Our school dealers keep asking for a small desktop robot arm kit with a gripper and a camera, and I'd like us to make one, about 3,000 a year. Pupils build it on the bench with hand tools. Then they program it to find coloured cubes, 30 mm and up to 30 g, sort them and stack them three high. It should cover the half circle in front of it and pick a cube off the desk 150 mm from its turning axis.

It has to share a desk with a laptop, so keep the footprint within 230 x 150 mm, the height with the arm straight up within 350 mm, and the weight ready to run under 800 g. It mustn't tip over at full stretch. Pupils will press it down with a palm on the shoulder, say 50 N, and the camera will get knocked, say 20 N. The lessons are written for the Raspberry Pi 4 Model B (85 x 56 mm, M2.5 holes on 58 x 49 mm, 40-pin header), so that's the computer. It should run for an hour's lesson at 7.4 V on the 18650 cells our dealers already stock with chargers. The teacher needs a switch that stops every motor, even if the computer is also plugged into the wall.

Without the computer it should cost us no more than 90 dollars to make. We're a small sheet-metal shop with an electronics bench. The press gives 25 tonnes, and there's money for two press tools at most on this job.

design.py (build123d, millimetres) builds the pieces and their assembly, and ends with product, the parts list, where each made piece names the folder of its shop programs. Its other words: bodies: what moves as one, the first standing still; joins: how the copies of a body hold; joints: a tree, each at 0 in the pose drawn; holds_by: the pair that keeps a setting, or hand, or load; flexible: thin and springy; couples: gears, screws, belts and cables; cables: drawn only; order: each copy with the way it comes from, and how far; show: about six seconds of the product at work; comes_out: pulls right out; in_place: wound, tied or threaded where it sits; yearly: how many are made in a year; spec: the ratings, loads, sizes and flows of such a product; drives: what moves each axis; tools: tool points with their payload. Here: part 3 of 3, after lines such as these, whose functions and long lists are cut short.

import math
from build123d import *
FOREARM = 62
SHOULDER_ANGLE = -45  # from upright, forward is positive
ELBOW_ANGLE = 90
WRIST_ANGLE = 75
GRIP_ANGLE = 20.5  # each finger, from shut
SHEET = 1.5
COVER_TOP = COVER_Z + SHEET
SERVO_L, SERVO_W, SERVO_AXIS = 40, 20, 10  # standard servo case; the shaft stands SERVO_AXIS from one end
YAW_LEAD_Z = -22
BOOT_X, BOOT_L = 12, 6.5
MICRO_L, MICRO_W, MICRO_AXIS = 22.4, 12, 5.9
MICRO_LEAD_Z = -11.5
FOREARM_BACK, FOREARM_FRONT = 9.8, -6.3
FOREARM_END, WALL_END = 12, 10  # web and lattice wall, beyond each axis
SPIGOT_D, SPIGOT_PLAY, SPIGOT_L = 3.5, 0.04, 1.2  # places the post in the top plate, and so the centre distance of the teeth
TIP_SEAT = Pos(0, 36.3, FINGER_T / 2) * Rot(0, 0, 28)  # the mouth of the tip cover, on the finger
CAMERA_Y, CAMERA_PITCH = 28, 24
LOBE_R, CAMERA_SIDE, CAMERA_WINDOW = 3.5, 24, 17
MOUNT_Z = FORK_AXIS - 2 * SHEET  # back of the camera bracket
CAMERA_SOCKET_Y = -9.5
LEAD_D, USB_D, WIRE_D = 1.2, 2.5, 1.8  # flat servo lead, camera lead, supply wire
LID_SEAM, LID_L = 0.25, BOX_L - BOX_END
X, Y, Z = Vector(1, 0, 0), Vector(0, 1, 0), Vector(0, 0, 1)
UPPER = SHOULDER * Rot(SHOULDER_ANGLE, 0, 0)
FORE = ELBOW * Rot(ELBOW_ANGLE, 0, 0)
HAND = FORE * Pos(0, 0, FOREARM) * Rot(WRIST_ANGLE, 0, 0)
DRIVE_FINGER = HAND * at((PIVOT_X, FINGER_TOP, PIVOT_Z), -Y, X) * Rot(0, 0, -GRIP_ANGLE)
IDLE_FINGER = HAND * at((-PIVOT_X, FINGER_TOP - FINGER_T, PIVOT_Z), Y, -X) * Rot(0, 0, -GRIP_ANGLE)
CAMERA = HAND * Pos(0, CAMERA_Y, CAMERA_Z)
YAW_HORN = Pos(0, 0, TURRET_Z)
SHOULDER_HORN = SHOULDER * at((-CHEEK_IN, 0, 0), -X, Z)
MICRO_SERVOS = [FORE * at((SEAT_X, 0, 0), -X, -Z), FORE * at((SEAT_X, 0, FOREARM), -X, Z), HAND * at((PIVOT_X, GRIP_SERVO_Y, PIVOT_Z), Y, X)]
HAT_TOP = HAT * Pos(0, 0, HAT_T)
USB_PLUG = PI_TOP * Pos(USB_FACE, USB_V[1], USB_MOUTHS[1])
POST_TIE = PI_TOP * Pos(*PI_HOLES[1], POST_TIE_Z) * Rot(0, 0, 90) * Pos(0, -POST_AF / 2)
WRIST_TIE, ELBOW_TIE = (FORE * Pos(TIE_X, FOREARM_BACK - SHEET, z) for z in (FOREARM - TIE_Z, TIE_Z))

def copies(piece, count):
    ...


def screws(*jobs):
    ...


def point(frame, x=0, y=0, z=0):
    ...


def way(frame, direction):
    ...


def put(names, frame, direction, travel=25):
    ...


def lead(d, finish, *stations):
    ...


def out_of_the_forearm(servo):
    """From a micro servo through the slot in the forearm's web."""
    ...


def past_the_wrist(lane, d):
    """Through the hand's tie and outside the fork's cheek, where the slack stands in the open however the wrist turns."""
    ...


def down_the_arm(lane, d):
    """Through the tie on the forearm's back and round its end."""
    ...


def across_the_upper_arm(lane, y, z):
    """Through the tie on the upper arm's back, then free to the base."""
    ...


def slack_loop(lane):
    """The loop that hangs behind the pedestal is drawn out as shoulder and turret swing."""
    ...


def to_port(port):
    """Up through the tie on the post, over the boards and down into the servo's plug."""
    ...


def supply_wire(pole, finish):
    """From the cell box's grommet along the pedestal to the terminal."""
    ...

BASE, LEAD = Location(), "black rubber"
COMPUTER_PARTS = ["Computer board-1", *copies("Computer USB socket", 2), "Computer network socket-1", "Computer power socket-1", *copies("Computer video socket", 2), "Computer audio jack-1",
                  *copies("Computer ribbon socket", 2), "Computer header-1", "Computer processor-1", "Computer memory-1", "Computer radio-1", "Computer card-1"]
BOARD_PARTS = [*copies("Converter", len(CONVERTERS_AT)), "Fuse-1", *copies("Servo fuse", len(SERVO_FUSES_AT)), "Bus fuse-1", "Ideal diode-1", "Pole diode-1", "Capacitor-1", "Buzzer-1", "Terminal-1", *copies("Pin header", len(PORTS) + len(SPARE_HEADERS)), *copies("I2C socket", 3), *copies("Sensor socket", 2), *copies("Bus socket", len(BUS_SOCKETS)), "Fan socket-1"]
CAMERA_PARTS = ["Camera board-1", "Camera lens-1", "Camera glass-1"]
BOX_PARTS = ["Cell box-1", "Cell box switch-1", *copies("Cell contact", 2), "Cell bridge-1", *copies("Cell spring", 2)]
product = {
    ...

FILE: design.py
    # Supply: two protected 18650 cells, 7.4 V, through the box's switch, two 0.5 mm2 wires, the terminal, a 4 A slow fuse and the 6 A power switch.
    #   It gives 2.6 A with every servo at its rated torque, and 5.7 A for moments with every servo stalled. The cells are charged outside the robot.
    #   Either switch stops all drives, also while the computer has its own USB-C supply. If the poles are swapped, a diode shorts them and the cells' protection cuts off.
    #   VBAT 7.4 V, 4 A: port 6 to the yaw servo and port 5 to the shoulder servo, 0.66 A rated and 2 A at stall, each behind a resettable fuse that holds 0.75 A and trips from 1.5 A;
    #     the three bus sockets behind one that holds 1.5 A.
    #   +6V 6 V, 3 A converter, in regulation down to 6.3 V: port 4 to the elbow, port 3 to the wrist, port 1 to the gripper, 0.3 A each at stall, behind 0.75 A fuses.
    #   +5V 5 V, 3 A converter, in regulation down to 5.4 V, and an ideal diode: the computer by the HAT header, from it the camera by the USB lead, and the empty fan socket.
    #   Each servo holds its own driver and potentiometer, and takes plus, ground and its pulse by one flat three-wire lead. No brakes, no fan. Cables
    "cables": [
        lead(LEAD_D, LEAD, ("hand", MICRO_SERVOS[2], (MICRO_AXIS - 1.5, 0, MICRO_LEAD_Z), X), ("hand", HAND, (22, -28, 33), (0, 0.5, -1)), ("hand", HAND, (13, -19, 25), (-1, 0.3, 0)),
             ("hand", HAND, (-17, -18, 25), -X), ("hand", HAND, (-23, -12, 26), Y), ("hand", HAND, (-22, 8.5, 33.5), (0.5, 1, -0.3)),
             *past_the_wrist(-2.6, LEAD_D), *down_the_arm(-2.6, LEAD_D), *across_the_upper_arm(-2.6, 11, 1.2), *to_port(1)),
        lead(LEAD_D, LEAD, *out_of_the_forearm(1), ("forearm", FORE, (8.5, FOREARM_BACK + 6, FOREARM + 1), (0.1, 0, -1)), ("forearm", WRIST_TIE, (2, SHEET + LEAD_D, 0), -Z),
             *down_the_arm(2.6, LEAD_D), *across_the_upper_arm(2.6, 11, -0.1), *to_port(3)),
        lead(LEAD_D, LEAD, *out_of_the_forearm(0), ("forearm", FORE, (7, FOREARM_BACK + 6, -FOREARM_END - 1), (-0.1, 0, -1)), *across_the_upper_arm(4.5, 11, -1.3), *to_port(4)),
        lead(LEAD_D, LEAD, ("upper arm", UPPER, (BOOT_X, 0, -SERVO_AXIS - BOOT_L), -Z), ("turret", YAW_HORN, (0, 0, 6), (-0.6, 1, 0)), *slack_loop(8.6), *to_port(5)),
        lead(LEAD_D, LEAD, ("base", BASE, (0, 1.5 - SERVO_AXIS, COVER_TOP + YAW_LEAD_Z), -Y), ("base", BASE, (-7, -18, 24), -X), ("base", BASE, (-14, -8, 21), Y),
             ("base", BASE, (-4, 44, 10.5), (0.2, 1, 0)), *to_port(6)),
        lead(USB_D, LEAD, ("hand", CAMERA, (0, CAMERA_SOCKET_Y + 3.75, -2.5), Y), ("hand", CAMERA, (-10, 6, -3), -X), ("hand", HAND, (-21, 26, 36), (0, -1, 0.4)),
             *past_the_wrist(0, USB_D), *down_the_arm(0, USB_D), *across_the_upper_arm(0, 13, 0), ("base", POST_TIE, (1.4, 7.6, 0), Z), ("base", POST_TIE, (1.4, 8.4, 9), Z),
             ("base", HAT_TOP, (8, 51, 13), (1, -0.4, 0)), ("base", USB_PLUG, (-2, 1, 18.5), (1, -0.2, 0)), ("base", USB_PLUG, (6.5, 0, 10), -Z)),
        supply_wire(1, "#c0281e rubber"), supply_wire(-1, LEAD),
    ],
    "order": [  # each servo is driven to its centre before its horn goes on; the controller trims out what is left, half a tooth of the spline at most
        {"put": ["Base plate-1"]},
        *[put([cup, stud], BASE, -Z) for cup, stud in zip(copies("Suction cup", 4), copies("Cup stud", 4))],
        put(copies("Cap nut", 4), BASE, Z),
        put(BOX_PARTS, BASE, Z), put(copies("Countersunk screw", 2), BASE, Z, 35),
        put(copies("Lower post", 4), BASE, Z, 35), put(screws("lower posts"), BASE, -Z),
        put(COMPUTER_PARTS, BASE, Z), put(copies("Upper post", 4), BASE, Z),
        {"group": "expansion board", "steps": [
            {"put": ["Expansion board-1"]}, put("Board socket-1", BASE, -Z), *[put(part, BASE, Z) for part in BOARD_PARTS], put(["Power switch-1", "Power switch knob-1"], BASE, Z)]},
        put("@expansion board", BASE, Z), put(screws("expansion board"), BASE, Z),
        *[put(side, BASE, Z, 50) for side in copies("Pedestal side", 4)], put(screws("pedestal"), BASE, -Z),
        {"group": "yaw drive", "steps": [
            {"put": ["Pedestal cover-1"]}, put(["Yaw servo case-1", "Yaw servo output-1"], BASE, Z, 35), put(screws("yaw servo"), BASE, Z), put(copies("Nut M4", 4), BASE, -Z, 35)]},
        put("@yaw drive", BASE, Z, 35), put(screws("cover"), BASE, Z),
        put("Yaw horn-1", BASE, Z), put(screws("yaw shaft"), BASE, Z), put("Turret-1", BASE, Z), put(screws("turret"), BASE, Z, 45),
        {"group": "upper arm", "steps": [
            {"put": ["Servo bracket-1"]}, put("Fork-1", UPPER, Z), put(screws("elbow fork"), UPPER, Z, 40),
            put(["Shoulder servo case-1", "Shoulder servo output-1"], UPPER, -Z), put(screws("servo cap"), UPPER, -X), put(screws("servo lid"), UPPER, X),
            put("Shoulder horn-1", UPPER, -X), put("Idle horn-1", UPPER, X)]},
        put("@upper arm", UPPER, Z, 45), put(screws("shoulder horn", "shoulder shaft"), BASE, -X), put("Idle washer-1", BASE, X), put(screws("idle horn", "idle shaft"), BASE, X),
        {"group": "forearm", "steps": [
            {"put": ["Forearm-1"]}, put(["Micro servo case-1", "Micro servo output-1"], FORE, -X), put(["Micro servo case-2", "Micro servo output-2"], FORE, -X),
            put(screws("forearm servos"), FORE, -X), put(copies("Lead sleeve", 2), FORE, Y), put(["Small horn-1", "Small horn-2"], FORE, -X)]},
        put("@forearm", UPPER, Z, 35), put(screws("elbow horn", "elbow shaft"), BASE, -X), put("Pivot rivet-1", BASE, X),
        {"group": "idle finger", "steps": [
            {"put": ["Finger post-1"]}, put("Idle finger-1", HAND, -Y), put("Pivot screw-1", HAND, -Y), put("Tip cover-2", IDLE_FINGER * TIP_SEAT, Y)]},
        {"group": "drive finger", "steps": [
            {"put": ["Gripper horn-1"]}, put("Drive finger-1", HAND, Y), put(screws("finger"), HAND, Y), put("Tip cover-1", DRIVE_FINGER * TIP_SEAT, Y)]},
        {"group": "hand", "steps": [
            {"put": ["Gripper frame-1"]}, put("Fork-2", HAND, -Z), put("Camera bracket-1", HAND, -Z, 40), put(copies("Web screw", 4), HAND, -Z, 40),
            put(["Micro servo case-3", "Micro servo output-3"], HAND, -Y), put(screws("gripper servo"), HAND, -Y),
            {"put": ["@idle finger"], "path": [way(HAND, -(SPIGOT_L + 0.3) * Y), way(HAND, 30 * Z)]}, put(screws("finger post"), HAND, Y),
            {"put": ["@drive finger"], "path": [way(HAND, 3.5 * Y), way(HAND, 40 * X)]}, put(screws("gripper shaft"), HAND, Y),
            put(copies("Camera post", 4), HAND, Z), put(screws("camera posts"), HAND, -Z),
            {"group": "camera", "steps": [{"put": CAMERA_PARTS}, put(screws("lens"), HAND, -Z), put("Camera plug-1", HAND, Y)]},
            put("@camera", HAND, Z, 35), put(screws("camera"), HAND, Z)]},
        put("@hand", HAND, Z, 40), put(screws("wrist horn", "wrist shaft"), BASE, -X), put("Pivot rivet-2", BASE, X),
        *[put(plug, BASE, Z) for plug in copies("Servo plug", 5)], put("USB plug-1", BASE, Y), {"put": ["Hand tie-1", *copies("Cable tie", 2), "Arm tie-1", "Post tie-1"], "in_place": "tied"},
        *[put(cell, BASE, Z, 35) for cell in copies("Cell", 2)], put("Cell box lid-1", BASE, Y, LID_L + 5),
    ],
    "show": [
        {"move": {"yaw": -45, "shoulder": 55, "elbow": -10, "wrist": -10, "gripper": 15}, "seconds": 1.1},
        {"move": {"shoulder": 90, "elbow": -20, "wrist": -20}, "seconds": 0.7},
        {"move": {"gripper": -1}, "seconds": 0.4},
        {"move": {"shoulder": 35, "elbow": -75, "wrist": 10}, "seconds": 0.8},
        {"move": {"yaw": 55}, "seconds": 0.9},
        {"move": {"shoulder": 90, "elbow": -20, "wrist": -20}, "seconds": 0.8},
        {"move": {"gripper": 15}, "seconds": 0.3},
        {"move": {"yaw": 0, "shoulder": -SHOULDER_ANGLE, "elbow": -ELBOW_ANGLE, "wrist": -WRIST_ANGLE, "gripper": -GRIP_ANGLE}, "seconds": 1},
        {"move": {"shoulder": 0, "elbow": 0, "wrist": 0, "gripper": 0}, "seconds": 0.8},
    ],
    "spec": {"grams": 700, "volts": 7.4, "run_hours": 1,  # loads: each servo stalled, a hand that presses the cups down, a knock on the camera
             "loads": [{"joint": "yaw", "newton_metres": 1.67}, {"joint": "shoulder", "newton_metres": 1.67}, *[{"joint": joint, "newton_metres": 0.18} for joint in ("elbow", "wrist", "gripper")],
                       {"on": "Turret-1", "newtons": 50, "way": [0, 0, -1], "at": point(SHOULDER_HORN)}, {"on": "Camera bracket-1", "newtons": 20, "way": way(HAND, Z), "at": point(HAND, 0, CAMERA_Y + CAMERA_SIDE / 2, MOUNT_Z)}]},
}
